**Retail shelf-scanning robot**

**Who needs it, and why**
- Supermarket chains, whose staff now walk the aisles to look for empty shelves and wrong price labels.
- The robot drives along each aisle among shoppers, and photographs and measures the shelves on one side.

**Scanning**
- Cover shelves from 150 mm to 2.1 m high, seen from 0.5 m away, in one pass at 0.2 m/s.
- Bring its own light.

**Getting about**
- Pass a doorway 2,100 mm high and turn round on the spot in a 900 mm aisle.
- Travel at 0.8 m/s between aisles and cross 5 mm floor edges.
- Weigh no more than 100 kg.

**Power**
- 25.6 V supply, 370 W while scanning, 4 hours per charge.
- Recharge within 5 hours at the existing dock: two sprung pins 40 mm apart, 100 mm above the floor, 16 A.

**Safety**
- A steady 70 N push from any side, up to 1.5 m high, must neither overturn it nor damage its covers.
- Brake within 0.5 m from full speed when a person is in the way, even if the software has failed.
- Emergency stop to ISO 13850.
- Show its state to people ahead and behind.

**Use and service**
- Indoors, hard floors, up to 25 °C.
- Staff can push it aside when it has no power.
- One technician changes the battery in the store with hand tools, without lifting the robot.

**Business**
- 350 robots a year.
- Unit cost below €15,000; all tooling together below €300,000.

**Design reasoning**

**Where the cameras stand**

The top shelf is at 2.1 m and the door is only 2.1 m high, so the highest camera must look up from below. One camera on a lift would be cheap, but each camera row covers only about 165 mm of shelf. A single camera would need about twelve passes where the brief allows one. I choose a fixed column of 15 cameras. The lowest looks level at 137 mm above the floor. The highest looks out through the face at 1,950 mm and tilts up 40°, so at 500 mm its axis reaches 1,950 + 503 × tan 40° = 2,372 mm.

A tower in the middle of the body would balance well, but the body in front of it would hide every shelf below about 1 m. So the tower stands at the scanning side and runs down almost to the floor. Lamps, cameras and depth sensors need different spacings, so they sit on long rails: the lamps on heat sinks, the cameras and depth sensors on either side of one spine.

The frame is two 40 × 80 extruded aluminium posts. A 70 N push at 1.5 m acts 0.89 m above their highest fixing to the rack: 31 N m per post, about 3 MPa across the weak axis. Strength doesn't size them. The 5 mm front and back walls are there to take threads.

**Keeping a side-heavy robot upright**

Turning in 900 mm calls for two driven wheels near the middle of the length. The farthest corner then sweeps a radius of 375 mm, a 750 mm circle. With the driven wheels on the rear casters' line, the circle would be 1.13 m.

My mass budget is 80 kg and could grow to 90, so I use whichever is worse. The centre of mass lies about 40 mm toward the tower and 450 mm up. On casters alone the lever toward the tower is 134 mm: 785 N × 0.134 / 1.5 = 70 N, before any tilt. That leaves nothing. A fixed 100 mm wheel under the tower, on the drive wheels' line, raises the lever to 180 mm, or 141 N m. The sprung left tyre takes off about 10 N m and the tilt about 9, which leaves 81 N, or 78 N with the front caster turned inward. Lying on that line, the wheel needs no swivel.

With so many supports, rigid drive wheels would lose the floor in a dip. Each hangs on a trailing arm with ±5° of swing, 10 mm at the wheel. One coil spring of 2.4 N/mm serves both sides. It is set to 80 mm on the left and 105 mm on the right, for 278 and 185 N at the tyres. The low rate keeps grip over the travel: each millimetre costs 5.6 N.

**Getting the motors past the battery**

The battery is 310 × 128 × 180 mm and has to lie low between the wheels. A gearmotor is 126 mm long. In line with the right wheel it would reach to 5 mm from the middle, and the battery extends to 94 mm on that side. So the motors lie ahead of the battery, and toothed belts of 20 to 40 teeth drive the wheels. With the 10:1 gearhead that makes 20:1.

- Torque: 0.38 × 20 × 0.88 = 6.7 N m, rated 6. Ramps of 0.5 m/s² with rolling drag need about 2.4.
- Edges: at 5 mm a 75 mm caster needs 0.576 of its load. The rear pair carries at most about 240 N, so 138 N, or 5.2 N m a wheel. If 10 kg of ballast against a push all rests there too, it is 195 N, or 7.3 N m, within the motor driver's 10 N m peak. In reverse the tyres grip with 211 N at friction 0.6.
- Bearings: two 6004 with centres 15 mm apart, the tyre 60 mm outboard. The outer one sees five times the wheel load: 3.2 kN at the 640 N jolt that I allow, before side load and belt pull, against 5 kN static.

The arms are milled from 6061, because bearing bore and pivot must lie parallel. Cut right through, the motor's pilot slot would leave only 0.9 mm of metal beside its screw slots. So it stops 3.5 mm deep, and a 30 mm slot lets the shaft through the other 4.5 mm, with 6 mm of metal beside it. Axles and spring rods are C45.

**Skins and face at 350 a year**

The tooling limit decides the covers. Eleven large injection moulds at perhaps €50,000 each would break it. So hood, cowl, covers, tower shells, skirts and slot liner are thermoformed from 3 mm ABS (the liner 2 mm) and trimmed. The process wants draft and open shapes, and can't form bosses, so bent clips are bonded inside the body covers and skirts.

The black scanning face is the exception. It has 47 tapered wells for lamps and cameras, as well as screw seats, so its four PC-ABS panels are moulded, as are the smaller depth-sensor inserts, head bezels and dock block. The long ones meet at a 1.6 mm seam, and each is placed by one pair of round holes with slots elsewhere, so that it can grow with heat. Brackets, deck and rack are laser-cut 5052, bent where needed. The floor plate and the plates that carry the casters are S235. Small odd shapes are printed in PA12, which needs no tool.

Round a battery, plain ABS would feed a fire. So the formed covers, skirts, slot liner, small trims and cable sleeves are of the flame-rated V0 grade, as are the PC-ABS face and the printed hatch over the breaker.

**Power, air, wires and stopping**

Thirty-two lamps at 12 V and 0.25 A take 96 W, and the two computers 140 W. With cameras, network, fans and drive I reach 370 W. A 60 Ah pack holds 25.6 × 60 = 1,536 Wh, or 4.15 hours. On the dock the vision computer and tower switch off. If about 2 A still goes to the rest, a charge takes 60 / 14 = 4.3 hours.

Two 80 mm fans draw air through screens in the deck. At their free flow of 50 L/s, 370 W warms it by 6 K; at half that flow, by 12 K.

A planar lidar looks out through a dark slot between skirt and body. Its two field outputs hold relays in the brake supply, so no computer is needed to stop. Braking unloads the trailing arms: 463 / (1 + 0.6 × 62/118) = 352 N on the tyres, so 211 N of brake force. At 90 kg that stops 1 m/s in 0.21 m. At friction 0.3 it takes 0.38 m, which leaves only 0.12 s for the delay of relays and brakes. So the driver holds travel to 0.8 m/s: even 100 kg then stops in 0.27 m at friction 0.3, which leaves 0.29 s.

ISO 13850 asks for a red palm head on yellow, 0.6 to 1.7 m above the floor. Under the rear light panel the stop button would sit at 394 mm, so it stands above the panel, at 625 mm.

The chassis leads cross the slot in three 63 mm sleeves, and the tower's climb along tie bridges. Each shelf camera and depth sensor has one lead for data and power, to the nearest of three switches.

**Putting it together**

Floor plate, risers and caster plates come first, then the bench-built drive units, liner, deck and battery. The tower goes on as one unit, then the rack, the wiring and last the covers. For a battery change, two screws free the rear skirt and two more the tail bar. The leads are unplugged, and the pack slides out backward in its tray.

**Against the brief**

- Shelf range: the camera axes span it, from 137 to 2,372 mm. Level rows stand up to 171 mm apart, so each image must be taller than that, and the lens has still to be chosen for it. Image overlap and lighting are to be tested.
- Doorway: met, 2,017 mm over the roof screws. Turning: met, 750 mm.
- Mass: estimated 80 kg, perhaps 90, before ballast; to be weighed.
- Speed: met, 0.2 m/s scanning and 0.8 m/s travel; the gearhead's 300 rpm allow 300 / 2 / 60 × π × 0.15 = 1.18 m/s. 5 mm edges: to be tested with the ballast in.
- Supply and run time: 25.6 V met. 370 W and 4.15 hours are worked for a new pack and are to be tested; one faded to 90% gives 3.7 hours, so over the pack's life the 4 hours are missed. Holding them then takes 370 × 4 / (25.6 × 0.9) = 64 Ah: a 65 Ah pack, changed once it no longer lasts 4 hours. Whether one fits the tray has to be worked out with its maker.
- Charging: 4.3 hours, or 65 / 14 = 4.6 with 65 Ah, to be tested. Dock: height and spacing met; the pads are 24 mm wide, with their middles 40 mm apart, and reach from 82 to 116 mm above the floor. They lie about 30 mm inside the mouth, so the buyer must tell us how far the pins stand out.
- Push: 78 to 81 N, to be tested. The far casters already lift near 37 N, so it rocks before it falls. A centre of mass 15 mm nearer the tower would use up the margin, so the right side needs ballast low down, sized after weighing, within the 100 kg. Cover strength is to be tested.
- Braking: from 0.8 m/s, 0.14 m at 90 kg and friction 0.6, and 0.27 m at 100 kg and friction 0.3, worked for locked wheels, without the delay of relays and brakes; to be tested. The brake's torque must be specified: locking the left wheel at friction 0.6 takes 211 × 278 / 463 × 0.075 / 20 = 0.48 N m at the motor. The lidar has no stated performance level, and its 270° leave the rear unseen; a rated scanner and a guard for reversing are still to be settled.
- Emergency stop: head, colour and height met, with 610 + 15 = 625 mm against at least 600. The circuit's performance level, and whether one button at the rear is enough, have still to be worked out.
- State shown: met, by light panels front and rear and a light band.
- Temperature: to be tested at 25 °C.
- Pushing aside: one knob behind the rear hatch releases both brakes without power. The force to roll the robot, which also turns the motors through 20:1, isn't shown and has to be measured.
- Battery change: met by the layout; the 136 mm wide tray slides out between risers 170 mm apart.
- Costs: not costed; parts and tools must be priced against €15,000 and €300,000 before release. Thermoformed covers, bent sheet, one spring for both sides and catalogue drive parts serve them; the ten injection moulds that remain, the tyre's included, are the main risk to the tooling limit.

Four changes aren't in the model yet: it still has the 60 Ah pack and a lidar without a stated performance level, and it lacks the ballast and a guard for reversing.

design.py (build123d, millimetres) builds the pieces and their assembly, and ends with product, the parts list, where each made piece names the folder of its shop programs. Part 1 of 5:

FILE: design.py
"""Shelf-scanning robot: a sprung differential drive under a lidar slot, a computer rack, and a fixed tower of lamps and cameras.

It drives toward -x and scans toward -y. Covers and frame plates are drawn about the robot's own origin, which lies DATUM above the floor.
"""

import math
from functools import cache

from build123d import *


# ---------------------------------------------------------------- body skin
DATUM = 15  # all heights are measured from this level
WALL = 3  # thermoformed covers
SEAM = 1.2  # gap between two covers
BOND = 0.1  # adhesive line
FRONT, REAR = -1, 1
NOSE = {FRONT: 300, REAR: 288}  # from the origin to each end, at the light band
CROWN = {FRONT: 1500, REAR: 2000}  # radius of each end in plan
CORNER = {FRONT: 40, REAR: 100}
TAPER = {FRONT: 1.5, REAR: 3}  # the flanks close in from the rear seam, degrees
RUN_OUT = {FRONT: 520, REAR: 120}  # each forming tool runs on to here
HALF = 255  # half the width at the rear seam
SEAM_X, FRONT_SEAM_X, HOOD_Z = 171, -232, 650
SKIRT_Z, BAND_Z = (14, 224), (255, 267)
SKIRT_LINE = [(24, 2), (12, 16), (0, 38), (-6, 68), (-6, 105), (-2.5, 170), (2, 224), (3.5, 240)]  # inset, z
COVER_LINE = [(0, 250), (10, 450), (30, 665)]
FLANK_ROWS = [(350, 247, 3), (700, 222, 6), (1050, 176, 9)]  # z, half width, lean
COWL_ROWS = [(266, 88), (259, 78), (252, 68)]  # rear end and corner radius at those heights
ROOF_ROWS = [(-318, 600, 72), (-306, 700, 66), (-291, 775, 60), (-270, 850, 52), (-246, 915, 44), (-215, 962, 36), (-170, 987, 28),
             (-120, 990, 24), (-40, 977, 22), (70, 953, 20), (170, 928, 18), (260, 904, 17), (530, 826, 16)]  # x, z, fall of the crown
ROOF_HALF, SHOULDER_R = 240, 24  # the fall is given at this half width
CHIN, CHIN_X, CHIN_LEAN, CHIN_SENSOR, CHIN_WIDE = 2, -263, 44, 27, 384
RECESS_FOOT, RECESS_LEAN, RECESS_LONG, RECESS_HALF, RECESS_R = (264, 655), 11, 172, (108, 84), 28
RECESS_EDGE_R, RECESS_BLEND, SENSOR_SLOT = 9, 16, (64, 22)
CHIN_SLOT, CHIN_LIP = (64, 36), (300, 24)
TONGUE_X, TONGUE_HALF, TONGUE_R = 230, 172, 50  # the hood's top reaches back into the cowl
VENT_X, VENT_RISE, GRILLE = (-225, 160), 24, 2
FRONT_PANEL, FRONT_PANEL_AT, FRONT_PANEL_R = (198, 113), (-272, 0, 842), 12
FRONT_PANEL_LEAN = 20
REAR_PANEL, REAR_PANEL_Z, REAR_PANEL_R = (244, 126), 516, 20
PANE, PANE_LAP, FRONT_PANE_Z = 2, 10, (752, 912)
BUTTON_Z, BUTTON_D = 610, 22.4  # IEC 60947-5-1 panel hole of 22
DOCK, DOCK_Z = (112, 48), 86
ARCH_AT, ARCH_TURN, ARCH = (185, 150), 45, (184, 108, 62)  # width below, width above, top
HATCH, HATCH_Z, HATCH_TURN, LATCH = (96, 52), 154, -39, (11, 20, 2, 0.85)  # latch: wide, high, spring wall, barb
LINER_Z, LINER_SLOPE, LINER_WALL, LINER_EDGE = 233, 20, 2, (5.8, 218)  # its edge backs the skirts: inset, z
LEAD_SLOT = (22, -122)  # in the liner, for the two lowest cameras' leads: wide, up to y
BAND, CARRIER, LED_STRIP = (0, 9), (14, 19), (12, 13.9)  # insets

# ---------------------------------------------------------------- tower skin
TOWER_X, TOWER_HALF, TOWER_TOP = 25, 145, 2000
RIM_Y, BACK_Y, BACK_R, TOP_R, TOWER_DRAFT = -270, -112, 45, 12, 1.5
SHELL_Z, FACE_Z, FACE_SEAM_Z = 709, 257, 1078
FOOT_Z, FOOT_R, FOOT_SEAM_X, FOOT_HUMP = (18, 232), 33, -12, (72, 142, 254)
SILL, SILL_Z = (2.2, 1.6), 230.3  # the foot panels' top edge runs in to the liner: thickness at root and tip
POD_Y, POD_Z, POD, POD_R, POD_EDGE_R, POD_BLEND = -198, 1926, (138, 138), 22, 6, 2.5
POD_LINE = {FRONT: [(12, 1840), (47, 1928), (51, 2010)], REAR: [(13, 1840), (15, 1934), (36, 1972), (37, 2010)]}  # stand-out, z
BEZEL, BEZEL_R = (120, 120), 14
PLUG_Y, PLUG_Z, PLUG_D = -196, 1320, 22
LOUVRE, LOUVRE_Z, LOUVRE_X = (44, 5), [1862 + 13 * k for k in range(9)], 30
SIDE_POD, SIDE_POD_Z, SIDE_POD_OUT = (26, 44), 1828, 19
SHELL_SCREWS = [(-180, 730), (-180, 850), (PLUG_Y, PLUG_Z)]  # two under the hood and one under a cap
ROOF_TAB_X, ROOF_SCREW_Y = 45, (-184, -214)  # two more hold each shell's roof to the head plate
FACE_LINE = [(0, -282), (60, -282), (110, -279), (150, -269)]  # from the tower's middle, y
FACE_WALL, FACE_BACK, FACE_GAP = 2.8, -262, 0.6
FACE_SEAM, FACE_TOP_GAP = 1.6, 1.2  # room for the long panels to grow
FACE_DATUMS, FACE_PLAY = (670, 1422), 1.6  # one pair of round holes places each long panel; its other holes are slots
FACE_VENT, FACE_VENT_Z = (28, 3.6), (1832.5, 1891.5)
FACE_HOLES, FACE_HOLE_D = [(25, 371), (90, 828)], 6
WELL_EDGE_R, WELL_ROOF = 1.5, 1944  # the roofs of the top wells slope down to this height
EDGE_COVER, EDGE_COVER_AT = (36, 80), (158, 1792)
LAMP_X, LAMP_PITCH = -36, 63.5
LAMP_Z = [290 + LAMP_PITCH * k for k in range(22)]
TWIN_X, TWIN_PITCH = -21, 50
TWIN_ROWS = [(1694, 15, 1675, 1718), (1750, 24, 1731, 1775), (1802, 30, 1784, 1828), (1855, 36, 1837, 1887), (1912, 48, 1896, 1972)]  # z, tilt, well from, to
CAMERA_X = 110
CAMERA_ROWS = [(z, 0, 28) for z in (122, 232, 395, 557, 720, 883, 1047, 1213, 1381, 1552)] + [
    (1640, 8, 32), (1710, 15, 36), (1777, 22, 40), (1847, 30, 46), (1935, 40, 64)]  # z, tilt, height of the port
DEPTH_X, DEPTH_Z, TOP_DEPTH_Z, TOP_DEPTH_TILT = 58, (322, 622, 932, 1238, 1564), 1906, 25
INSERT_WIDE, INSERT_HIGH, TOP_INSERT_HIGH, INSERT_WALL, INSERT_DEEP = 54, 80, 100, 2, 18
FACE_SCREW_X = (TOWER_X - 126, TOWER_X + 126)
HEAD_SCREW_Z = (1937, 1975)
LOWER_SCREW_Z, UPPER_SCREW_Z = (270, 345, 468, 670, 870, 1064), (1092, 1252, 1422, 1594, 1766, *HEAD_SCREW_Z)
FOOT_TIE_Z, FOOT_SCREW_X = (60, 190), {way: FOOT_SEAM_X + way * 20 for way in (FRONT, REAR)}
FOOT_SCREWS = {way: [(FOOT_SCREW_X[way], z) for z in FOOT_TIE_Z] + [(FACE_SCREW_X[1], z) for z in (94, FOOT_TIE_Z[1]) if way == REAR] for way in (FRONT, REAR)}
BEZEL_SCREWS = {FRONT: [(-244, 1974), (-152, 1890)], REAR: [(-152, 1974), (-244, 1879)]}  # y, z
FUNNELS = {FRONT: [(1978, 44, 20, 30), (1922, 44, 35, 17)], REAR: [(1962, 62, 35, 4)]}  # roof z, height of the mouth, sensor's dip and stand-out
FUNNEL_Y, FUNNEL_WIDE, FUNNEL_RIBS = -194, (46, 66), 10
EYES, EYE_BOSS = {FRONT: (-244, 1882), REAR: (-244, 1904)}, (4, 4.5, 20)  # boss: drawn out upward, proud, dip
POST, POST_Y, POST_TOP = (40, 80), -208, 1862
POST_FRONT, POST_BACK = POST_Y - POST[1] / 2, POST_Y + POST[1] / 2
SHEET = 3  # brackets of 5052

# ---------------------------------------------------------------- left drive unit, about its axle: x aft, _Y outward
AXLE_X, WHEEL_D, WHEEL_Y, TREAD = 12, 150, (170, 210), 6
AXLE_Z = WHEEL_D / 2 - DATUM
BELT_PITCH, PULLEY_TEETH, BELT_WIDE, CENTRES, BELT_RISE = 5, {"axle": 40, "motor": 20}, 15, 174.3, 27  # 500-5M-15
PULLEY_D, PULLEY_Y = {name: round(teeth * BELT_PITCH / math.pi - 1.1, 1) for name, teeth in PULLEY_TEETH.items()}, (145, 165)
MOTOR_AT = (-CENTRES * math.cos(math.radians(BELT_RISE)), CENTRES * math.sin(math.radians(BELT_RISE)))
ARM_Y, MOTOR_Y, TENSION = (109, 139), 131, 3.4
JACK_WALL, JACK_Y, JACK_LONG = (36, 50), 120, 25  # the belt's jack screw goes through a wall this far behind the motor's axis
PILOT_D, MOTOR_PCD, SHAFT_D, SHOULDER_D, SHOULDER_Y = 40, 52, 14, 18, 139  # planetary gearbox face, size 62
PILOT_DEEP, SHAFT_SLOT = 3.5, 30  # the pilot's seat is blind, to leave metal beside the screw slots
MOTOR_STAGES = [(62, 45), (68, 42), (56, 27), (52, 12)]  # gearbox, motor, brake, encoder: across, long
MOTOR_PLUGS, MOTOR_BOX = (-55, -71, -85), 44  # power, feedback and brake sockets behind the face; their height over the axis
LEVER_EYE = (0, -55, -104)  # of the brake's release lever, from the middle of the face
AXLE_D, BEARING_D, BEARING_WIDE, BEARING_GAP = 20, 42, 12, 3  # 6004: 20 k6, 42 H7
SEAT_Y = ARM_Y[0] + 2 * BEARING_WIDE + BEARING_GAP
HUB_WEB_Y, CAP_PCD, CAP_THICK = 188, 52, 2
PIVOT, PIVOT_D, BUSH_D, SWING = (-118, -13), 10, 14, 5
CHEEK, CLEVIS_WIDE, CLEVIS_BASE = 8, 36, 11
DOWEL, DOWEL_HOLE = (5, 14), 5.1  # ISO 2338 m6, tight in the clevis; their play in the floor plate leaves a quarter of a degree of toe
SPRING_X, LUG_Z, SPRING, BUFFER = 62, (-8, 4), (32, 3, 14, 152), (22, 16)  # spring: outer, wire, active coils, free length; 2.4 N/mm
SPRING_FITTED = {"left": 80, "right": 105}  # set by a nut: 278 N on the tyre under the tower, 185 N on the other
ARM_MID = sum(ARM_Y) / 2
END_THREAD, LUG_HOLE, CAP_BORE, SPACER_BORE = (6, 14), 16, 10.5, 6.4  # thread: size, depth
LUG_HOLE_X = SPRING_X + 1  # aft of the rod, because the lug draws forward as the arm rises

# ---------------------------------------------------------------- chassis
FLOOR_Z, FRAME_Z, DECK_Z, SHELF_Z = (15, 20), (95, 103), (250, 255), (638, 642)
CASTERS = {FRONT: (-202, 165), REAR: (231, 184)}
CASTER_D, CASTER_WIDE, TRAIL, CASTER_PLATE, CASTER_HOLES = 75, 24, 22, 60, 46
CASTER_HIGH = FRAME_Z[0] + DATUM
# An unsprung wheel carries the tower, outboard of its posts' middle. It lies on the drive wheels' line, so it turns corners without a swivel.
SUPPORT_D, SUPPORT_Y, SUPPORT_BUSH, BEAM, BEAM_Z = 100, (-240, -216), (12, 8.1), 8, (23, 85)
SUPPORT_AT, SUPPORT_HOLE = (AXLE_X, SUPPORT_D / 2 - DATUM), 8.2
RISER, RISER_LONG, RISER_WALL, RISER_BOLT_Y, REAR_RISER = (50, 75), 160, 4, 55, (180, 95)
BAR_RISER, BAR_RISER_Y = 20, 110  # a flat bar on the right, so that the battery can stand off centre against the tower
SKIRT_STOP, WHEEL_WELL = 18, (142, 260)  # the wells are open at the sides, where the wheels come off
PILLARS, PILLAR_D, SPIGOT_D = [(x, s * y) for x, y in ((-202, 105), (205, 136)) for s in (-1, 1)], 22, 15
BATTERY, BATTERY_X, BATTERY_Y, BATTERY_BLOCK = (310, 128, 180), 73, 30, ((150, 175), (-58, -34), (95, 178))  # the block holds its sockets
TRAY, TRAY_HOLES, STRAP_WIDE, STRAP_SCREWS, PAD = 2, (370, 94), 60, [(-18, 150), (18, 150)], 2
LIDAR_X, LIDAR, LIDAR_Z, LIDAR_FOOT = -248, (50, 70), 195, [(-192, -18), (-192, 18)]
SLEEVES, SLEEVE_D = {"left": (-143, -62), "right": (-143, 62), "rear": (205, -84)}, 63
BREAKER_AT, BREAKER_TURN, BREAKER_FOOT = (226, -198), -45, [(-15, -35), (-15, 35)]
BREAKER_RISE, RELEASE_AT, RELEASE_D, RESET_AT, RESET_D = 64, (-10, 37), 10, (18, 37), 16  # on the bracket behind the hatch
DOCK_X, DOCK_WALL, DOCK_SCREWS, CONTACT_Y, CONTACT_Z = (-300, -270), 2.5, [(-45, 74), (45, 74)], 20, 74
CONTACT, RING_TERMINAL = (24, 34, 3), 1
CLIP_WIDE, CLIP_THICK, CLIP_LEG = 24, 2, 30
CLIP_REACH = {"Skirt clip": 40, "Foot clip": 34, "Top clip": 34, "Hood clip": 34, "Cowl clip": 19}
CLIP_LEAN = {"Skirt clip": 2, "Foot clip": 1.5, "Top clip": 6, "Hood clip": 5.5, "Cowl clip": RECESS_LEAN}
CLIP_HOLE, CLIP_PLAY, CLIP_DATUM = 5.2, 4, 10  # a slot along the cover, and a round hole this much nearer to it
HOOD_CLIP = (32, 3)  # wide, thick: these bear a person who leans on the hood
# The skirts come off the standing robot by level screws: the rear one's two show at its lower edge; behind it lies the side skirt's,
# and the front skirt's two lie behind the side skirt and the front foot panel.
TAIL_SCREWS, TAIL_HOLE, TAIL_BAR, TAIL_BLOCK = [(-41, 26), (41, 26)], (16, 10), ((249, 269), (-50, 87), 8), (110, (18, 40), 2.5)  # block: wide, z, under the heads
SIDE_SKIRT_X, FRAME_MID, FRAME_EDGE = (-80, 158), sum(FRAME_Z) / 2, 243  # the frame's edges that take the side and front skirts
SKIRT_TAB, TAB_REACH, PIN_DEEP = (20, 16), 24, 8  # tab: lap, high
TAB_SEATS = [(TOWER_X - TOWER_HALF - SEAM + TAB_REACH, POST_FRONT, 95), (FRONT_SEAM_X + TAB_REACH, FRAME_EDGE, FRAME_MID)]
CLINCH = {4: (5.4, 7.9), 5: (6.4, 8.7)}  # self-clinching nuts: hole, body

# ---------------------------------------------------------------- rack
BULKHEAD, BULKHEAD_Y, FLANGE, ARCH_HALF, ARCH_TOP = 2, 200, 22, 100, {FRONT: 385, REAR: 335}
BULKHEAD_FEET, BULKHEAD_TOP, BULKHEAD_POST_Z, BULKHEAD_PLAY = (-132, 122, 180), (-90, 40, 170), (300, 335, 560, 595), 5
VISION, VISION_AT, VISION_HOLES = (206, 170, 120), (25, 120), (220, 140)
DRIVER, DRIVER_AT, DRIVER_HOLES = (100, 76, 30), (12, -78), (112, 56)
IMU_AT = (AXLE_X, -16)
NAV, NAV_AT, NAV_HOLES = (120, 116, 50), (20, 20), (132, 90)
CONVERTER, CONVERTER_AT, CONVERTER_HOLES = (70, 110, 32), (150, 400), (50, 122)
STANDOFF, BOARD = 12, 1.6
POWER_BOARD, POWER_BOARD_AT, CHARGE_SUPPORT = (200, 120), (0, 400), (30, -4)
CONTROL_BOARD, CONTROL_BOARD_AT = (140, 90), (-10, 480)
PANEL_BOARD, PANEL_BOARD_Z, PANEL_BRACKET_X = (160, 70), {FRONT: 832, REAR: 524}, -190
PANEL_FOOT = [(-172, -60), (-172, 60)]
FAN, RACK_FANS, TOWER_FANS = (60, 15, 50), [(-25, 140), (65, 140)], [(-7, 1925), (57, 1925)]  # frame, depth, holes
# Air comes in from the lidar slot through the deck, crosses the computers, and leaves by the tower's louvres and ports, the crescent and the sleeves.
INTAKE_FAN, INTAKES, SCREEN = (80, 25, 71.5), [(-178, -156), (-178, 156)], 1
GUARD_SLOT = (5, 8)  # wide, pitch
SPEAKER_AT, ANTENNAS = (-145, 120), [(130, 140), (130, -90)]
GROMMET_D, BULKHEAD_GROMMET = 32, (-120, 520)
SHELF_GROMMETS = {"front": (-143, -28), "lights": (-140, 58), "middle": (-15, -88), "rear": (186, -60)}
COVER_POST, POST_PIN, POST_NECK, COWL_THREAD = (16, 38), (5, 14), (10, 4.6), (4, 10)  # across, long
POST_SEAT_Z = SHELF_Z[1] + COVER_POST[1]
LOCK_X, LOCK_Z, LOCK_GAP, LOCK_LONG, CATCH_Z, CATCH_REACH, CATCH_WIDE = 0, 660, 11.5, 20, 690, 17, 40
STAND_X, STAND_HALF, STAND_TOP, COWL_TAB_Y, COWL_TAB_Z = (164, 207, 231), 83, 909.2, 56, 765  # x: toe, web, heel
STAND_FEET, CHIN_FEET = [(x, s * y) for x, y in ((176, 95), (221, 28)) for s in (-1, 1)], [(-222, -22), (-222, 22)]
REST, RESTS = (16, 8), [(194, -60), (194, 60)]
SENSOR_BOX, SENSOR_TAB, SENSOR_SCREWS, BEZEL_BACK = (62, 18), (62, 12), [(-26.5, 0), (26.5, 0)], 7.7  # tab: wide, and its end above the sensor

# ---------------------------------------------------------------- tower frame
POST_X = {way: TOWER_X + way * (TOWER_HALF - WALL - POST[0] / 2) for way in (FRONT, REAR)}
POST_WALLS, POST_RIB, PORT_D, PORT_IN, PORT_Y = (2.5, 5), 4.5, 6.6, 13, 17
PORTS = {way: [(POST_X[way] - way * PORT_IN, POST_Y + s * PORT_Y) for s in (-1, 1)] for way in (FRONT, REAR)}
TIE_Z, TIE_HIGH, TIE_HOLES = (475, 800, 990, 1130, 1310, 1465), 50, 28
LAMP_LANE, USB_LANE, DEPTH_LANE, CAMERA_LANE = -15, 24, 48, 72  # tie bridges in each cross tie
SWITCH, SWITCH_X, SWITCH_Z, PORT_PITCH = (46, 170, 30), -52, (475, 1130, 1660), 18
CAMERA, CAMERA_LENS, CAMERA_HOLES = (29, 42), (30, 30), (38, 62)  # a compact C-mount lens
DEPTH_BODY, DEPTH_HOLES = (40, 22), (13, 12)
SPINE_X, SPINE_BACK, SPINE_Z = CAMERA_X - CAMERA[0] / 2 - 2 * SHEET, -190, (100, 1915)
SPINE_TABS, TAB_HIGH, RAIL_SCREW_IN = (275, 480, 800, 1130, 1465, 1798), 24, 13
RAIL_SCREW_X = {way: POST_X[way] - way * RAIL_SCREW_IN for way in (FRONT, REAR)}
LENS, LENS_PEGS, PEG_D, THERMAL_PAD = (26, 10), [(0, -12.2), (0, 12.2)], 1.3, 0.5
SINK_LONG, SINK_Z, SINK_SCREWS, FIN_PITCH = 696, (LAMP_Z[5], LAMP_Z[16]), (-300, 0, 300), 10
STRIP_X, STRIP_PLUG_X = (-18, 34), 27
STRIP_SCREWS = {6: (-2 * LAMP_PITCH, 0, 2 * LAMP_PITCH), 5: (-1.5 * LAMP_PITCH, 0.5 * LAMP_PITCH, 1.5 * LAMP_PITCH)}
STRIP_OFFSET, STRIP_PLUG_Y = {6: -2.5 * LAMP_PITCH, 5: 3 * LAMP_PITCH}, {6: -2 * LAMP_PITCH, 5: 1.5 * LAMP_PITCH}
TWIN_BOARD, TWIN_SINK, TWIN_SCREWS, TWIN_PLUG_X, TWIN_PORT = ((-48, 46), 32), (-48, 33), (-43, 0), 41, (9, -7)
LAMP_CHEEK_Z, LAMP_CHEEK_SCREWS = (1664, 1920), (1712, 1815)
HEAD_PLATE_SCREWS, HUB, HUB_AT = (1560, 1700, 1840), (76, 40, 22), (-12, 1800)
SEAM_RAIL, SEAM_SCREWS = (2, 26, 14), [(FOOT_SCREW_X[REAR], z) for z in (*TIE_Z[1:3], *TIE_Z[4:], 1765)]  # thick, flange, web
TOF, EYE = (44, 14, 8), (16, 6, 14, 14)  # eye: board, its depth, lens across, long

# Tie bridges, by their middles on each plate
DECK_TIES = {"d1": (195, 22), "d2": (70, 22), "d3": (-55, 22), "d4": (-90, -28), "d5": (-235, -60), "d6": (135, -80), "d7": (-200, 30),
             "e1": (175, 2), "e2": (50, 3), "e3": (-75, 3), "b1": (180, -32), "b2": (100, -32), "b3": (-55, -16)}
SHELF_TIES, STAND_TIE = {"s1": (-85, 92), "s2": (-145, 15)}, (0, 770)
TIE_MOUNT, TIE_MOUNT_AT = 5, (74, 602)  # inside the rear cover, beside the stop button
BULKHEAD_TIES = {FRONT: {"f1": (-94, 420), "f2": (-46, 396), "f3": (58, 580)}, REAR: {"r1": (115, 440), "r2": (-95, 565), "r3": (-120, 375), "r4": (-142, 470), "r5": (150, 425)}}
LIDAR_WEB, LIDAR_TIE = LIDAR_X + 35, (18, 168)
HEAD_TIES = {"h1": (12, 1640), "h3": (LAMP_LANE, 1570)}

# Sockets on the boards, from each board's middle
POWER_PLUGS = {"J1": (-44, -40), "J2": (-80, -46), "J3": (8, -46), "J4": (32, -46), "J5": (54, -46), "J9": (78, -42),
               "J6": (-40, 48), "J7": (-64, 48), "J8": (60, 38), "J10": (-92, 20), "J11": (12, 2), "J12": (84, 30), "J13": (86, 14)}
CONTROL_PLUGS = {"J1": (-50, -32), "J2": (10, 29), "J3": (-29, -36), "J8": (-14, -36), "J9": (8, -36), "J10": (30, -36), "J11": (46, -36),
                 "J4": (-48, 36), "J5": (-61, 14), "J6": (-26, 36), "J7": (-61, -3), "J12": (48, 33)}
PANEL_PLUG = (70, 0)
LAMP_COUNTS = [6, 5, 6, 5, 2, 2, 2, 2, 2]  # by channel, from the foot up
MONITOR = {"SENSE_VBAT": "white", "SENSE_VMOTOR": "grey", "SENSE_VDOCK": "violet", "SENSE_STOP_A": "yellow", "SENSE_STOP_B": "green", "SENSE_READY": "blue",
           "SENSE_VBRAKE": "red", "SENSE_BLOCKED": "pink", "GND": "black", "COIL_A": "orange", "SLEEP": "white", "COIL_B": "brown"}  # between power board and control board


# ================================================================ shared features
BASE = (Align.CENTER, Align.CENTER, Align.MIN)
HANG = (Align.CENTER, Align.CENTER, Align.MAX)


def sin(angle):
    return math.sin(math.radians(angle))


def cos(angle):
    return math.cos(math.radians(angle))


def tan(angle):
    return math.tan(math.radians(angle))


def level(z):
    """Sketch plane with x and y, looking up."""
    return Plane.XY.offset(z)


def side(y):
    """Sketch plane with x and z, looking toward -y."""
    return Plane.XZ.offset(-y)


def across(x):
    """Sketch plane with y and z, looking toward +x."""
    return Plane.YZ.offset(x)


def at(origin, z_dir=(0, 0, 1), x_dir=None):
    """A place, given by where a piece's origin, z and x go."""
    if x_dir is None:
        x_dir = (0, 1, 0) if abs(Vector(z_dir).X) > 0.5 else (1, 0, 0)
    return Plane(origin=origin, z_dir=z_dir, x_dir=x_dir).location


def grid(centre, wide, high):
    """The four corners of a hole pattern."""
    return [(centre[0] + i * wide / 2, centre[1] + k * high / 2) for i in (-1, 1) for k in (-1, 1)]


def span(x=(-900, 900), y=(-900, 900), z=(-900, 2200)):
    """A block between limits."""
    x, y, z = sorted(x), sorted(y), sorted(z)
    return Solid.make_box(x[1] - x[0], y[1] - y[0], z[1] - z[0], Plane(origin=(x[0], y[0], z[0])))


def oblong(centre, size, radius=0):
    """A rectangle with round corners."""
    with BuildSketch() as sketch:
        with Locations(centre):
            RectangleRounded(*size, radius) if radius else Rectangle(*size)
    return sketch.sketch


def disc(centre, d):
    with BuildSketch() as sketch:
        with Locations(centre):
            Circle(d / 2)
    return sketch.sketch


def slot(centre, d, play, turn=90):
    """A round hole drawn out by play."""
    with BuildSketch() as sketch:
        with Locations(centre):
            SlotOverall(d + play, d, rotation=turn) if play else Circle(d / 2)
    return sketch.sketch


def outline(corners, radius=0):
    """A polygon; a corner's third number is its own radius."""
    points = [c[:2] for c in corners]
    if sum(a[0] * b[1] - a[1] * b[0] for a, b in zip(points, points[1:] + points[:1])) < 0:
        points.reverse()
    with BuildSketch() as sketch:
        Polygon(*points, align=None)
        for c in corners:
            if r := c[2] if len(c) > 2 else radius:
                fillet(sketch.vertices().sort_by_distance((c[0], c[1], 0))[0], r)
    return sketch.sketch


def prism(plane, sketch, depth):
    with BuildPart() as body:
        extrude(plane * sketch, amount=depth, dir=plane.z_dir)
    return body.part


def funnel(*sections):
    """A ruled solid through placed sketches."""
    with BuildPart() as body:
        loft([s.face() for s in sections], ruled=True)
    return body.part


def cone(plane, centre, d0, d1, depth):
    """A drafted pin from the plane, d0 across there and d1 at its end."""
    with BuildPart() as body:
        with Locations(plane * Pos(*centre) * Rot(180 * (depth < 0), 0, 0)):
            Cone(d0 / 2, d1 / 2, abs(depth), align=BASE)
    return body.part


def drill(plane, points, d, depth):
    """Holes in the part being built, from the plane along its normal (against it, if depth is negative)."""
    with BuildSketch(plane) as circles:
        with Locations(*points):
            Circle(d / 2)
    extrude(circles.sketch, amount=depth, dir=plane.z_dir, mode=Mode.SUBTRACT)


def turned(profile):
    """A solid of revolution about z from (diameter, z) corners."""
    with BuildPart() as body:
        revolve(Plane.XZ * outline([(d / 2, z) for d, z in profile]), Axis.Z)
    return body.part


def trimmed(blank, cuts):
    """A formed blank less its routed openings: (plane, outline, depth below the plane)."""
    with BuildPart() as cover:
        add(blank)
        for plane, sketch, depth in cuts.values():
            add(prism(plane, sketch, -depth), mode=Mode.SUBTRACT)
    return cover.part


def shrunk(sketch, by):
    with BuildSketch() as smaller:
        add(sketch)
        if by:
            offset(amount=-by, kind=Kind.INTERSECTION)
    return smaller.sketch


def folded(line, thick, radius=None):
    """The section of a bent sheet about its middle line; the inside radius is the thickness unless given."""
    inner = radius or thick
    points, left, right = [Vector(*p) for p in line], [], []
    ways = [(b - a).normalized() for a, b in zip(points, points[1:])]
    for k, p in enumerate(points):
        a, b = ways[max(k - 1, 0)], ways[min(k, len(ways) - 1)]
        mitre = Vector(-a.Y - b.Y, a.X + b.X) * (thick / 2 / (1 + a.dot(b)))
        turn = a.cross(b).Z
        radii = (0, 0) if abs(turn) < 1e-9 else (inner, inner + thick) if turn > 0 else (inner + thick, inner)
        left.append(((p + mitre).X, (p + mitre).Y, radii[0]))
        right.append(((p - mitre).X, (p - mitre).Y, radii[1]))
    return outline(left + right[::-1])


def bridge(centre, turn=0):
    """Two slots for a cable tie, beside a bundle that runs along x, turned by turn."""
    with BuildSketch() as slots:
        with Locations(Pos(*centre) * Rot(0, 0, turn)):
            with Locations((0, -5), (0, 5)):
                SlotOverall(9, 5)
    return slots.sketch


def tube(outer, bore, long):
    return turned([(bore, 0), (outer, 0), (outer, long), (bore, long)])


# ================================================================ body covers
def flank_y(way, x, half=HALF):
    return half - way * (x - SEAM_X) * tan(TAPER[way])


def end_plan(way, nose, half, corner):
    """Plan of the front or rear of the body: a crowned end, two round corners and tapering flanks."""
    x = way * nose
    for _ in range(4):
        y = flank_y(way, x, half)
        x = way * (nose - CROWN[way] + math.sqrt(CROWN[way] ** 2 - y**2))
    far, wide = RUN_OUT[way], flank_y(way, RUN_OUT[way], half)
    with BuildSketch() as sketch:
        with BuildLine():
            ThreePointArc((x, -y), (way * nose, 0), (x, y))
            Polyline((x, y), (far, wide), (far, -wide), (x, -y))
        make_face()
        fillet(sketch.vertices().group_by(Axis.X)[0 if way == FRONT else -1], corner)
    return sketch.sketch


def body_plan(inset, corner_loss=None):
    """The whole plan, drawn in by inset."""
    loss = inset / 2 if corner_loss is None else corner_loss
    with BuildSketch() as sketch:
        for way in (FRONT, REAR):
            end = end_plan(way, NOSE[way] - inset, HALF - inset, CORNER[way] - loss)
            add(end & oblong((SEAM_X + way * 400, 0), (800, 800)))
    return sketch.sketch


def stations(line, wall, count):
    """Points along a smooth line, moved inward by wall."""
    curve = Edge.make_spline([Vector(*p) for p in line])
    spots = [(curve.position_at(k / (count - 1)), curve.tangent_at(k / (count - 1))) for k in range(count)]
    return [(p.X + wall * t.Y, p.Y - wall * t.X) for p, t in spots]


def lofted_end(way, line, wall, count):
    with BuildPart() as body:
        loft([level(z) * end_plan(way, NOSE[way] - inset, HALF - inset, CORNER[way] - (inset + wall) / 2).face()
              for inset, z in stations(line, wall, count)])
    return body.part


@cache
def skirt_body(way, wall=0):
    return lofted_end(way, SKIRT_LINE, wall, 9)


@cache
def cover_body(way, wall=0):
    return lofted_end(way, COVER_LINE, wall, 4)


@cache
def roof(wall):
    """All that lies under the crowned face and top of the hood."""
    sections = []
    for y in (-ROOF_HALF - 30, 0, ROOF_HALF + 30):
        points = []
        for k, (x, z, fall) in enumerate(ROOF_ROWS):
            before, after = ROOF_ROWS[max(k - 1, 0)], ROOF_ROWS[min(k + 1, len(ROOF_ROWS) - 1)]
            along = Vector(after[0] - before[0], after[1] - before[1]).normalized()
            inward = fall * (y / ROOF_HALF) ** 2 + wall * math.hypot(1, 2 * fall * y / ROOF_HALF**2)
            points.append(Vector(x + inward * along.Y, y, z - inward * along.X))
        run = [sum(math.dist(a[:2], b[:2]) for a, b in zip(ROOF_ROWS[:k], ROOF_ROWS[1:])) for k in range(len(ROOF_ROWS))]
        below = [points[-1], Vector(points[-1].X, y, 360), Vector(points[0].X, y, 360), points[0]]
        sections.append(Wire([Edge.make_spline(points, parameters=run), *(Edge.make_line(a, b) for a, b in zip(below, below[1:]))]))
    return Solid.make_loft(sections)


def chin_plane(wall=0):
    """The facet under the nose, about its sensor; the normal points out."""
    origin = (CHIN_X - CHIN_SENSOR * sin(CHIN_LEAN), 0, HOOD_Z + CHIN_SENSOR * cos(CHIN_LEAN))
    return Plane(origin=origin, x_dir=(0, -1, 0), z_dir=(-cos(CHIN_LEAN), 0, -sin(CHIN_LEAN))).offset(-wall)


def recess_floor():
    return Plane(origin=(RECESS_FOOT[0], 0, RECESS_FOOT[1]), x_dir=(0, 1, 0), z_dir=(cos(RECESS_LEAN), 0, sin(RECESS_LEAN)))


def brow_plane(wall=0):
    """The sloping roof of the rear recess, about its sensor; the normal points out."""
    return Plane(recess_floor().location * Pos(0, RECESS_LONG, 0) * Rot(45, 0, 0) * Pos(0, 22, -wall))


@cache
def hood_body(wall=0):
    with BuildPart() as body:
        loft([level(z) * outline([(x, s * flank_y(FRONT, x, half - wall / cos(lean))) for x, s in ((-400, 1), (-400, -1), (RUN_OUT[FRONT], -1), (RUN_OUT[FRONT], 1))]).face()
              for z, half, lean in FLANK_ROWS])
        add(roof(wall), mode=Mode.INTERSECT)
        split(bisect_by=level(HOOD_Z - 25), keep=Keep.TOP)
        fillet(body.edges().sort_by(SortBy.LENGTH)[-2:], SHOULDER_R - wall)
    return body.part


@cache
def cowl_body(wall=0):
    def scoop(rise):
        grow = rise + wall * math.sqrt(2)
        low, high = (h + grow for h in RECESS_HALF)
        top = RECESS_LONG + grow
        return recess_floor().offset(rise) * outline([(-low, -20), (low, -20), (high, top, RECESS_R + grow), (-high, top, RECESS_R + grow)])

    with BuildPart() as recess:
        add(funnel(scoop(-wall), scoop(42)))
        fillet(recess.faces().filter_by(recess_floor()).sort_by(Axis.X)[0].edges().sort_by(Axis.Z)[1:], RECESS_BLEND + wall)
    with BuildPart() as body:
        loft([level(z) * end_plan(REAR, nose - wall, half - wall / cos(lean), corner - wall).face()
              for (z, half, lean), (nose, corner) in zip(FLANK_ROWS, COWL_ROWS)])
        add(roof(wall), mode=Mode.INTERSECT)
        top = body.faces().sort_by(Axis.Z)[-1]
        fillet([e for e in top.edges() if e.center().X > RUN_OUT[REAR] + 1], SHOULDER_R - wall)
        add(recess.part, mode=Mode.SUBTRACT)
        back = body.faces().filter_by(lambda f: f.normal_at().X > 0.9).sort_by(SortBy.AREA)[-1]
        fillet(back.inner_wires()[0].edges(), RECESS_EDGE_R - wall)
    return body.part


def shell(outer, inner, **limits):
    """The skin between two bodies, sawn to limits."""
    with BuildPart() as skin:
        add(outer)
        add(span(**limits), mode=Mode.INTERSECT)
        add(inner, mode=Mode.SUBTRACT)
    return skin.part


TOWER_END = {way: TOWER_X + way * TOWER_HALF for way in (FRONT, REAR)}
AHEAD, BEHIND = (-400, TOWER_END[FRONT] - SEAM), (SEAM_X + SEAM / 2, 400)
BETWEEN = (FRONT_SEAM_X + SEAM, SEAM_X - SEAM / 2)
COVER_Z, UPPER_Z = (BAND_Z[1] + 0.4, HOOD_Z - 1), (HOOD_Z + 1, 1100)
FROM_RIGHT = Plane(origin=(0, 300, 0), x_dir=(-1, 0, 0), z_dir=(0, 1, 0))  # its x is the robot's -x
FROM_FRONT = Plane(origin=(-320, 0, 0), x_dir=(0, -1, 0), z_dir=(-1, 0, 0))  # its x is the robot's -y


def right_seam(z):
    """The front covers end just behind their right corner."""
    return FROM_RIGHT, outline([(-FRONT_SEAM_X, z[0] - 20), (-FRONT_SEAM_X, z[1] + 20), (90, z[1] + 20), (90, z[0] - 20)]), 150


def front_skirt():
    cuts = {"dock opening": (FROM_FRONT, oblong((0, DOCK_Z), DOCK, 7), 60), "right seam": right_seam(SKIRT_Z)}
    return shell(skirt_body(FRONT), skirt_body(FRONT, WALL), x=AHEAD, z=SKIRT_Z), cuts


def corner_plane(turn):
    """Looks at a rear corner of the skirt from outside."""
    origin = (ARCH_AT[0] + 130 * cos(turn), math.copysign(ARCH_AT[1], turn) + 130 * sin(turn), 0)
    return Plane(origin=origin, x_dir=(-sin(turn), cos(turn), 0), z_dir=(cos(turn), sin(turn), 0))


def rear_skirt():
    below, above, top = ARCH
    arch = outline([(-below / 2 - 12, -4), (below / 2 + 12, -4), (above / 2, top, 30), (-above / 2, top, 30)])
    cuts = {"right caster arch": (corner_plane(ARCH_TURN), arch, 110), "left caster arch": (corner_plane(-ARCH_TURN), arch, 110),
            "hatch opening": (corner_plane(HATCH_TURN), oblong((0, HATCH_Z), HATCH, 7), 70)}
    for name, centre in zip(("left", "right"), TAIL_SCREWS):
        cuts[f"{name} screw hole"] = (across(320), oblong(centre, TAIL_HOLE, 4), 80)
    return shell(skirt_body(REAR), skirt_body(REAR, WALL), x=BEHIND, z=SKIRT_Z), cuts


def front_cover():
    return shell(cover_body(FRONT), cover_body(FRONT, WALL), x=AHEAD, z=COVER_Z), {"right seam": right_seam(COVER_Z)}


def button_place():
    """The stop button stands square on the rear cover, above the light panel."""
    return at(*leaving(cover_body(REAR), (200, 0, BUTTON_Z), AFT))


def rear_cover():
    cuts = {"light panel window": (across(320), oblong((0, REAR_PANEL_Z), REAR_PANEL, REAR_PANEL_R), 80),
            "button hole": (Plane(button_place()).offset(20), disc((0, 0), BUTTON_D), 60)}
    return shell(cover_body(REAR), cover_body(REAR, WALL), x=BEHIND, z=COVER_Z), cuts


def flank_plane(hand, above=12):
    """Looks at the hood's lower edge from the right (1) or left (-1), and a little from above."""
    return Plane(origin=(0, hand * FLANK_ROWS[1][1], HOOD_Z), x_dir=(-hand, 0, 0), z_dir=(0, hand * cos(above), sin(above))).offset(60)


def hood():
    x0, x1, back, seam = AHEAD[1], TOWER_END[REAR] + SEAM, BACK_Y + SEAM, BETWEEN[1]
    top = outline([(x0, -300), (x0, back, BACK_R + 4), (x1, back, BACK_R + 4), (x1, -TONGUE_HALF), (TONGUE_X, -TONGUE_HALF, TONGUE_R),
                   (TONGUE_X, TONGUE_HALF, TONGUE_R), (seam, TONGUE_HALF, 7), (seam, 300), (300, 300), (300, -300)])
    with BuildSketch() as crescent:
        with BuildLine():
            ThreePointArc((-VENT_X[0] + 40, -10), (-sum(VENT_X) / 2, VENT_RISE), (-VENT_X[1] - 40, -10))
            Polyline((-VENT_X[1] - 40, -10), (-VENT_X[1] - 40, -30), (-VENT_X[0] + 40, -30), (-VENT_X[0] + 40, -10))
        make_face()
    pane = Plane(origin=FRONT_PANEL_AT, x_dir=(0, -1, 0), z_dir=(-cos(FRONT_PANEL_LEAN), 0, sin(FRONT_PANEL_LEAN)))
    cuts = {"tower notch and rear seam": (level(1010), top, 400), "crescent vent": (flank_plane(1), crescent.sketch, 130),
            "light panel window": (pane.offset(20), oblong((0, 0), FRONT_PANEL, FRONT_PANEL_R), 60),
            "chin": (Plane(chin_plane(CHIN + BOND).location * Pos(0, 50, 0) * Rot(-90, 0, 0)), oblong((0, -25), (520, 50)), 100)}
    return shell(hood_body(), hood_body(WALL), x=(-400, TONGUE_X), z=UPPER_Z), cuts


def make_chin_plate():
    """The facet under the nose, bonded on because a forming tool can't leave it."""
    facet = section(chin_plane().location.inverse() * hood_body(), Plane.XY)
    low, (lip, deep) = 1.5 - CHIN_SENSOR, CHIN_LIP
    with BuildPart() as plate:
        with BuildSketch():
            add(facet)
            add(oblong((0, low + 50), (CHIN_WIDE, 100)), mode=Mode.INTERSECT)
            add(oblong((0, -CHIN_SLOT[1] / 2), (CHIN_SLOT[0], 2 * CHIN_SLOT[1]), 4), mode=Mode.SUBTRACT)
            add(oblong((0, low), (lip + 2 * CHIN, 4 * CHIN)), mode=Mode.SUBTRACT)
        extrude(amount=CHIN, dir=(0, 0, -1))
        for x in (-lip / 2, CHIN_SLOT[0] / 2):  # stiffening lips
            add(prism(across(x), folded([(low + 3 * CHIN, -CHIN / 2), (low + CHIN / 2, -CHIN / 2), (low + CHIN / 2, -deep)], CHIN), (lip - CHIN_SLOT[0]) / 2))
    return plate.part


def rear_cowl():
    x, half, r = (size + SEAM for size in (TONGUE_X, TONGUE_HALF, TONGUE_R))
    tongue = outline([(SEAM_X - 30, -half), (x, -half, r), (x, half, r), (SEAM_X + 1, half, 6), (SEAM_X - 4, half + 25), (SEAM_X - 30, half + 25)])
    cuts = {"top seam": (level(960), tongue, 85), "sensor slot": (brow_plane(-4), oblong((0, 0), SENSOR_SLOT, 4), 9)}
    return shell(cowl_body(), cowl_body(WALL), x=BEHIND, z=UPPER_Z), cuts


def make_front_skirt():
    return trimmed(*front_skirt())


def make_rear_skirt():
    return trimmed(*rear_skirt())


def make_side_skirt():
    return shell(skirt_body(FRONT), skirt_body(FRONT, WALL), x=BETWEEN, y=(0, 400), z=SKIRT_Z)


def make_front_cover():
    return trimmed(*front_cover())


def make_rear_cover():
    return trimmed(*rear_cover())


def make_side_cover():
    return shell(cover_body(FRONT), cover_body(FRONT, WALL), x=BETWEEN, y=(0, 400), z=COVER_Z)


def make_hood():
    return trimmed(*hood())


def make_rear_cowl():
    return trimmed(*rear_cowl())


def make_front_light_panel():
    half = FRONT_PANEL[0] / 2 + PANE_LAP
    return shell(roof(WALL + BOND), roof(WALL + BOND + PANE), x=(-400, -150), y=(-half, half), z=FRONT_PANE_Z)


def make_rear_light_panel():
    half, high = (s / 2 + PANE_LAP for s in REAR_PANEL)
    return shell(cover_body(REAR, WALL + BOND), cover_body(REAR, WALL + BOND + PANE), x=BEHIND, y=(-half, half), z=(REAR_PANEL_Z - high, REAR_PANEL_Z + high))


def band_ring(insets):
    return body_plan(insets[0], insets[0]) - body_plan(insets[1], insets[1])


def ring_length(name, insets):
    """A length of the opal band, or of the wall within it on which the LED strip faces outward."""
    with BuildPart() as band:
        extrude(band_ring(insets), amount=BAND_Z[1] - BAND_Z[0], dir=(0, 0, 1))
        add({"front": span(AHEAD) - span((FRONT_SEAM_X, 0), (0, 400)), "side": span(BETWEEN, (0, 400)), "rear": span(BEHIND)}[name], mode=Mode.INTERSECT)
    return band.part


def make_front_light_band():
    return ring_length("front", BAND)


def make_side_light_band():
    return ring_length("side", BAND)


def make_rear_light_band():
    return ring_length("rear", BAND)


def make_front_strip_carrier():
    return ring_length("front", CARRIER)


def make_side_strip_carrier():
    return ring_length("side", CARRIER)


def make_rear_strip_carrier():
    return ring_length("rear", CARRIER)


# ================================================================ tower covers
def pod_side(way, wall=0):
    """All that lies behind the face of a head pod, as a prism along y."""
    line = [(TOWER_END[way] + way * out, z) for out, z in POD_LINE[way]]
    corners = [(TOWER_X, line[0][1]), line[0], *((*p, 22) for p in line[1:-1]), line[-1], (TOWER_X, line[-1][1])]
    with BuildSketch() as profile:
        add(outline(corners))
        if wall:
            offset(amount=-wall, kind=Kind.INTERSECTION)
    return prism(side(-60), profile.sketch, 280)


@cache
def tower_body(way, wall=0):
    """One half of the tower with its head pod, run on past its trimmed edges."""
    end, middle, slope = TOWER_END[way] - way * wall, TOWER_X - way * 20, tan(TOWER_DRAFT)
    fall = lambda x: way * (x - TOWER_X) * slope + wall
    pod = lambda out: across(TOWER_END[way] + way * out) * oblong((POD_Y, POD_Z), [s - 2 * (wall + out * tan(2)) for s in POD], POD_R - wall - out * tan(2))
    with BuildPart() as head:
        add(funnel(pod(-22), pod(60)) & pod_side(way, wall))
        flanks = [e for f in head.faces() if abs(f.normal_at().X) < 0.2 for e in f.edges()]
        fillet([e for f in head.faces() if way * f.normal_at().X > 0.2 for e in f.edges() if e in flanks], POD_EDGE_R - wall)
    with BuildPart() as body:
        extrude(level(SHELL_Z - 30) * outline([(middle, -310), (end, -310), (end, BACK_Y - fall(end), BACK_R - wall), (middle, BACK_Y - fall(middle))]), amount=1400)
        split(bisect_by=Plane(origin=(TOWER_X, 0, TOWER_TOP - wall), z_dir=(way * slope, 0, 1)), keep=Keep.BOTTOM)
        top = body.faces().sort_by(Axis.Z)[-1]
        fillet([e for e in top.edges() if e.center().Y > -309 and abs(e.center().X - middle) > 1], TOP_R - wall)
        add(head.part)
        fillet(body.edges(Select.NEW), POD_BLEND + wall)
    return body.part


def roof_spots(way, rise):
    """The places of a shell's roof screws, this far above the roof's inner face."""
    return [Pos(TOWER_X, y, TOWER_TOP - WALL) * Rot(0, way * TOWER_DRAFT, 0) * Pos(way * ROOF_TAB_X, 0, rise) for y in ROOF_SCREW_Y]


def tower_shell(way):
    end = Plane(origin=(TOWER_END[way] + way * 60, 0, 0), x_dir=(0, way, 0), z_dir=(way, 0, 0))
    back = FROM_RIGHT.offset(BACK_Y - 295)
    cuts = {"bezel window": (end, oblong((way * POD_Y, POD_Z), BEZEL, BEZEL_R), 56)}
    for k, (y, z) in enumerate(SHELL_SCREWS):
        cuts[f"screw hole {k + 1}"] = (end, disc((way * y, z), 5), 66)
    for k, spot in enumerate(roof_spots(way, WALL + 1)):
        cuts[f"roof hole {k + 1}"] = (Plane(spot), disc((0, 0), 5), WALL + 2)
    for k, z in enumerate(LOUVRE_Z):
        cuts[f"vent slot {k + 1}"] = (back, oblong((-TOWER_X - way * LOUVRE_X, z), LOUVRE, 2.2), 14)
    cuts["camera notch"] = (back, oblong((-TOWER_X, SIDE_POD_Z), SIDE_POD, 2.5), 14)
    return shell(tower_body(way), tower_body(way, WALL), x=(TOWER_X + way * 0.4, way * 400), y=(RIM_Y, 0), z=(SHELL_Z + SEAM / 2, 2100)), cuts


def make_front_tower_shell():
    return trimmed(*tower_shell(FRONT))


def make_rear_tower_shell():
    return trimmed(*tower_shell(REAR))


def make_tower_cheek():
    """The white flank of the tower below its shells; x is the robot's y."""
    with BuildPart() as cheek:
        extrude(outline([(RIM_Y, FACE_Z), (POST_Y, FACE_Z), (POST_Y, SHELL_Z - SEAM / 2), (RIM_Y, SHELL_Z - SEAM / 2)], 1), amount=WALL)
    return cheek.part


def foot_rim(way):
    """Half of the white rim round the tower's foot, bent hot from strip; its lower edge follows the face's crown."""
    heel = TOWER_END[way] - way * (FOOT_R + 1)
    end, seam, low, top = TOWER_END[way], FOOT_SEAM_X + way * 0.3, FOOT_Z[0], SKIRT_Z[1] + 2
    section = outline([(seam, low), (end, low, FOOT_R), (end, top), (end - way * WALL, top), (end - way * WALL, low + WALL, FOOT_R - WALL), (seam, low + WALL)])
    with BuildPart() as rim:
        add(prism(side(RIM_Y), section, -42))
        add(prism(level(low), outline([(seam, RIM_Y), (heel, RIM_Y), (heel - way * 8, FACE_LINE[2][1], 6), (TOWER_X + way * FACE_LINE[1][0], FACE_Y, 300), (seam, FACE_Y)]), WALL))
        add(span(y=(POST_FRONT - SHEET - 1, 0), z=(0, TAB_SEATS[0][2] + 11 if way == FRONT else low + FOOT_R + 6)), mode=Mode.SUBTRACT)
    return rim.part


def make_front_foot_rim():
    return foot_rim(FRONT)


def make_rear_foot_rim():
    return foot_rim(REAR)


# ================================================================ the black scanning face
FACE_HALF = TOWER_HALF - WALL - FACE_GAP
FACE_Y, SCREW_SEAT_Y = FACE_LINE[0][1], -270.5
INSERTS = [(z, INSERT_HIGH) for z in DEPTH_Z] + [(TOP_DEPTH_Z, TOP_INSERT_HIGH)]
WELLS = ([((LAMP_X, z), (40, 36), 12, 3.5) for z in LAMP_Z] + [((CAMERA_X, z), (31, high), 10, 4) for z, _, high in CAMERA_ROWS]
         + [((TWIN_X + s * TWIN_PITCH / 2, (low + top) / 2), (41, top - low), 9, 4)
            for z, _, low, high in TWIN_ROWS for s in (-1, 1) for top in [high + 14 * (s > 0 and z == TWIN_ROWS[-1][0])]])  # middle, mouth, corner, taper

def face_outline(name):
    x0, x1, hump0, hump1, hump = TOWER_X - FACE_HALF, TOWER_X + FACE_HALF, *FOOT_HUMP
    ridge, low, r = TOWER_TOP - WALL - FACE_TOP_GAP, FOOT_Z[0] + WALL + FACE_GAP, FOOT_R - WALL - FACE_GAP
    eave, above, below = ridge - FACE_HALF * tan(TOWER_DRAFT), FACE_SEAM_Z + FACE_SEAM / 2, FACE_SEAM_Z - FACE_SEAM / 2
    return outline({"upper": [(x0, above), (x1, above), (x1, eave, 9), (TOWER_X, ridge, 500), (x0, eave, 9)],
                    "lower": [(x0, FACE_Z), (x1, FACE_Z), (x1, below), (x0, below)],
                    "front foot": [(x0, low, r), (FOOT_SEAM_X - 0.3, low), (FOOT_SEAM_X - 0.3, FOOT_Z[1]), (x0, FOOT_Z[1])],
                    "rear foot": [(FOOT_SEAM_X + 0.3, low), (x1, low, r), (x1, FOOT_Z[1]), (hump1 + 8, FOOT_Z[1]), (hump1, hump + 2), (hump0, hump + 2),
                                  (hump0 - 16, FOOT_Z[1]), (FOOT_SEAM_X + 0.3, FOOT_Z[1])]}[name], 4.5)


def face_screws(name):
    """x, z of each fixing, and the y of the frame behind it."""
    if "foot" in name:
        return [(x, z, POST_FRONT - dict(zip(FOOT_TIE_Z, (BEAM, SHEET))).get(z, 0)) for x, z in FOOT_SCREWS[FRONT if "front" in name else REAR]]
    return [(x, z, POST_FRONT - 3 * SHEET * (z > POST_TOP)) for x in FACE_SCREW_X for z in (UPPER_SCREW_Z if name == "upper" else LOWER_SCREW_Z)]


def insert_outline(centre, high, grow=0):
    with BuildSketch() as sketch:
        add(oblong(centre, (INSERT_WIDE + 2 * grow, high + 2 * grow), 2 + grow))
        with Locations(*[(centre[0], centre[1] + s * (high / 2 - 1)) for s in (-1, 1)]):
            Circle(5 + grow)
    return sketch.sketch


def face_crown(wall):
    """All that lies deeper than wall behind the crowned face."""
    crown = [(TOWER_X + s * u, y + wall, r) for s in (-1, 1) for (u, y), r in list(zip(FACE_LINE[1:], (300, 40, 0)))[::s]]
    return prism(level(0), outline([*crown, (crown[-1][0], -240), (crown[0][0], -240)]), TOWER_TOP + 10)


def well(centre, size, r, taper, grow):
    """The hollow before a lamp or a camera, or with grow the body round it."""
    (x, z), (wide, high), front, back = centre, size, FACE_Y - 1, FACE_BACK + 2
    fall = max(0, z + high / 2 - taper - WELL_ROOF)
    rise = grow * (math.hypot(1, fall / (back - front)) - 1)
    mouth = lambda more, up: oblong((x, z + up / 2), (wide + 2 * more, high + 2 * more + up), r + more)
    return funnel(side(front) * mouth(grow, rise), side(back) * mouth(grow - taper, rise - fall))


def face_body(name, wall=0):
    """A face panel as a solid, or with wall the room behind it."""
    edge, thin = face_outline(name), wall * 0.75
    here = lambda x, z: edge.face().is_inside((x, z, 0))
    wells = [well(*row, thin) for row in WELLS if here(*row[0])]
    seats = [prism(side(FACE_Y + INSERT_WALL + wall), insert_outline((DEPTH_X, z), high, 0.6 + thin / 2), 9) for z, high in INSERTS if here(DEPTH_X, z)]
    cups = [cone(side(SCREW_SEAT_Y + wall), (x, z), 11 + 2 * thin, 13 + 2 * thin, 12) for x, z, _ in face_screws(name)]
    with BuildPart() as body:
        add(funnel(side(FACE_BACK + bool(wall)) * shrunk(edge, wall), side(FACE_Y - 2) * shrunk(edge, wall + 0.7)))
        add(face_crown(wall), mode=Mode.INTERSECT)
        add(wells, mode=Mode.SUBTRACT)
        if wells and not wall:
            fillet([e for e in body.edges(Select.LAST) if e.center().Y < FACE_LINE[2][1] and any(w.is_inside(e.center()) for w in wells)], WELL_EDGE_R)
        add(seats + cups, mode=Mode.SUBTRACT)
    return body.part


def face_panel(name):
    inserts = [(z, high) for z, high in INSERTS if face_outline(name).face().is_inside((DEPTH_X, z, 0))]
    ears = [(DEPTH_X, z + s * (high / 2 - 1)) for z, high in inserts for s in (-1, 1)]
    ledge, floor = side(FACE_Y + INSERT_WALL), SCREW_SEAT_Y + 1
    holes = [funnel(side(y) * slot((x, z), 5.4, play), side(floor - 1) * slot((x, z), 4.8, play))
             for x, z, y in face_screws(name) for play in [FACE_PLAY * (z > FACE_Z and z not in FACE_DATUMS)]]
    with BuildPart() as panel:
        add(face_body(name))
        add(face_body(name, FACE_WALL), mode=Mode.SUBTRACT)
        add([cone(side(y), (x, z), 10, 10.6, y - floor) for x, z, y in face_screws(name)] + [cone(ledge.offset(-1), p, 5.6, 5.2, -6) for p in ears])
        add(holes + [cone(ledge, p, 1.7, 1.8, -7) for p in ears]
            + [prism(ledge, oblong((DEPTH_X, z), (INSERT_WIDE - 6, high - 14), 3), -4) for z, high in inserts], mode=Mode.SUBTRACT)
    return panel.part


def face_vents():
    """The slots between the upper lamp wells."""
    return [funnel(*(side(FACE_Y + deep) * oblong((TWIN_X + TWIN_PITCH / 2, z), [s - deep / 10 for s in FACE_VENT], 1) for deep in (-1, FACE_WALL + 0.2))) for z in FACE_VENT_Z]


def make_upper_face_panel():
    rim = lambda s: funnel(*(side(y) * oblong(EDGE_COVER_AT, [size + s * wide for size in EDGE_COVER], 5 + s * wide / 2) for y, wide in ((FACE_Y, 1.4), (FACE_BACK, 0.4))))
    with BuildPart() as panel:
        add(face_panel("upper"))
        add([*face_vents(), rim(1) - rim(-1) - face_crown(0.6)], mode=Mode.SUBTRACT)  # the small cover at the edge is a moulded seam
    return panel.part


def face_holes():
    return [cone(side(FACE_Y - 1), centre, FACE_HOLE_D + 0.4, FACE_HOLE_D - 0.4, -FACE_WALL - 2) for centre in FACE_HOLES]


def make_lower_face_panel():
    with BuildPart() as panel:
        add(face_panel("lower"))
        add(face_holes(), mode=Mode.SUBTRACT)
    return panel.part


def foot_panel(name, x0, x1):
    """With a sill from x0 to x1, which closes the slot's floor against fingers and litter."""
    sill = funnel(*(side(y) * oblong(((x0 + x1) / 2, SILL_Z), (x1 - x0 + thick, thick)) for y, thick in zip((FACE_Y + 2, POST_FRONT - 1), SILL)))
    with BuildPart() as panel:
        add([face_panel(name), sill & face_crown(1.5)])
    return panel.part


def make_front_foot_panel():
    return foot_panel("front foot", TOWER_X - FACE_HALF + 6, FOOT_SEAM_X - 6.3)


def make_rear_foot_panel():
    return foot_panel("rear foot", FOOT_SEAM_X + 6.3, SPINE_X - 3)


def insert_throat(high, depth, grow=0):
    """The funnel's section at a depth behind the insert's face."""
    share, taller = depth / INSERT_DEEP, high - INSERT_HIGH
    size = (41 - 23 * share + 2 * grow, high - 21 - (33 + 0.4 * taller) * share + 2 * grow * high / INSERT_HIGH)
    return level(-depth) * oblong((0, -share * taller / 4), size, 2 + grow)


def ribbed_insert(high, ribs):
    """A stepped light trap before a depth sensor; its face is z = 0."""
    step = INSERT_DEEP / ribs
    ears = [(0, s * (high / 2 - 1)) for s in (-1, 1)]
    with BuildPart() as insert:
        extrude(insert_outline((0, 0), high), amount=-INSERT_WALL)
        add(funnel(insert_throat(high, 1, 3), insert_throat(high, INSERT_DEEP, 3)))
        for k in range(ribs):
            add(funnel(insert_throat(high, k * step), Pos(0, 0, -step) * insert_throat(high, k * step, -0.05)), mode=Mode.SUBTRACT)
        drill(level(0), ears, 2.5, -INSERT_WALL)
        drill(level(0), ears, 5.6, -0.8)
    return insert.part


def make_ribbed_insert():
    return ribbed_insert(INSERT_HIGH, 10)


def make_tall_ribbed_insert():
    return ribbed_insert(TOP_INSERT_HIGH, 14)


# ================================================================ bezels and small covers
def pod_out(way, z):
    """How far the pod's face stands out from the tower at a height."""
    (u0, z0), (u1, z1) = next(pair for pair in zip(POD_LINE[way], POD_LINE[way][1:]) if z <= pair[1][1])
    return u0 + (u1 - u0) * (z - z0) / (z1 - z0)


def pod_plane(way, out):
    return across(TOWER_END[way] + way * out)


def funnel_wall(way, row, behind=0):
    """The dipped wall at the end of a head funnel; the normal is the sensor's line of sight."""
    roof_z, _, dip, out = row
    return Plane(origin=(TOWER_END[way] + way * out, FUNNEL_Y, roof_z - 8), x_dir=(0, way, 0), z_dir=(way * cos(dip), 0, -sin(dip))).offset(-behind)


def head_funnel(way, row, grow=0):
    """The ribbed hollow before a head sensor, or with grow the smooth body round it."""
    roof_z, high, dip, out = row
    first, last = out - 8 * tan(dip), pod_out(way, roof_z - high) - 1

    def mouth(share, more):
        top, low = roof_z + more + share, roof_z - 16 - (high - 16) * share - more
        narrow = FUNNEL_WIDE[0] / 2 + more + share
        wide = narrow + 1 + (FUNNEL_WIDE[1] - FUNNEL_WIDE[0] - 4) / 2 * share
        return outline([(FUNNEL_Y - wide, low), (FUNNEL_Y + wide, low), (FUNNEL_Y + narrow, top), (FUNNEL_Y - narrow, top)])

    with BuildPart() as body:
        add(funnel(pod_plane(way, last - grow) * mouth(1, grow), pod_plane(way, 60) * mouth(1, grow + 1)))
        if grow:
            add(funnel(pod_plane(way, first - grow) * mouth(0, grow), pod_plane(way, last - grow) * mouth(1, grow)))
        for k in range(0 if grow else FUNNEL_RIBS):
            add(funnel(*(pod_plane(way, first + (last - first) * (k + end) / FUNNEL_RIBS) * mouth(k / FUNNEL_RIBS, 0.04 * end) for end in (0, 1))))
        split(bisect_by=funnel_wall(way, row, grow + 0.1 * (not grow)), keep=Keep.TOP)
    return body.part
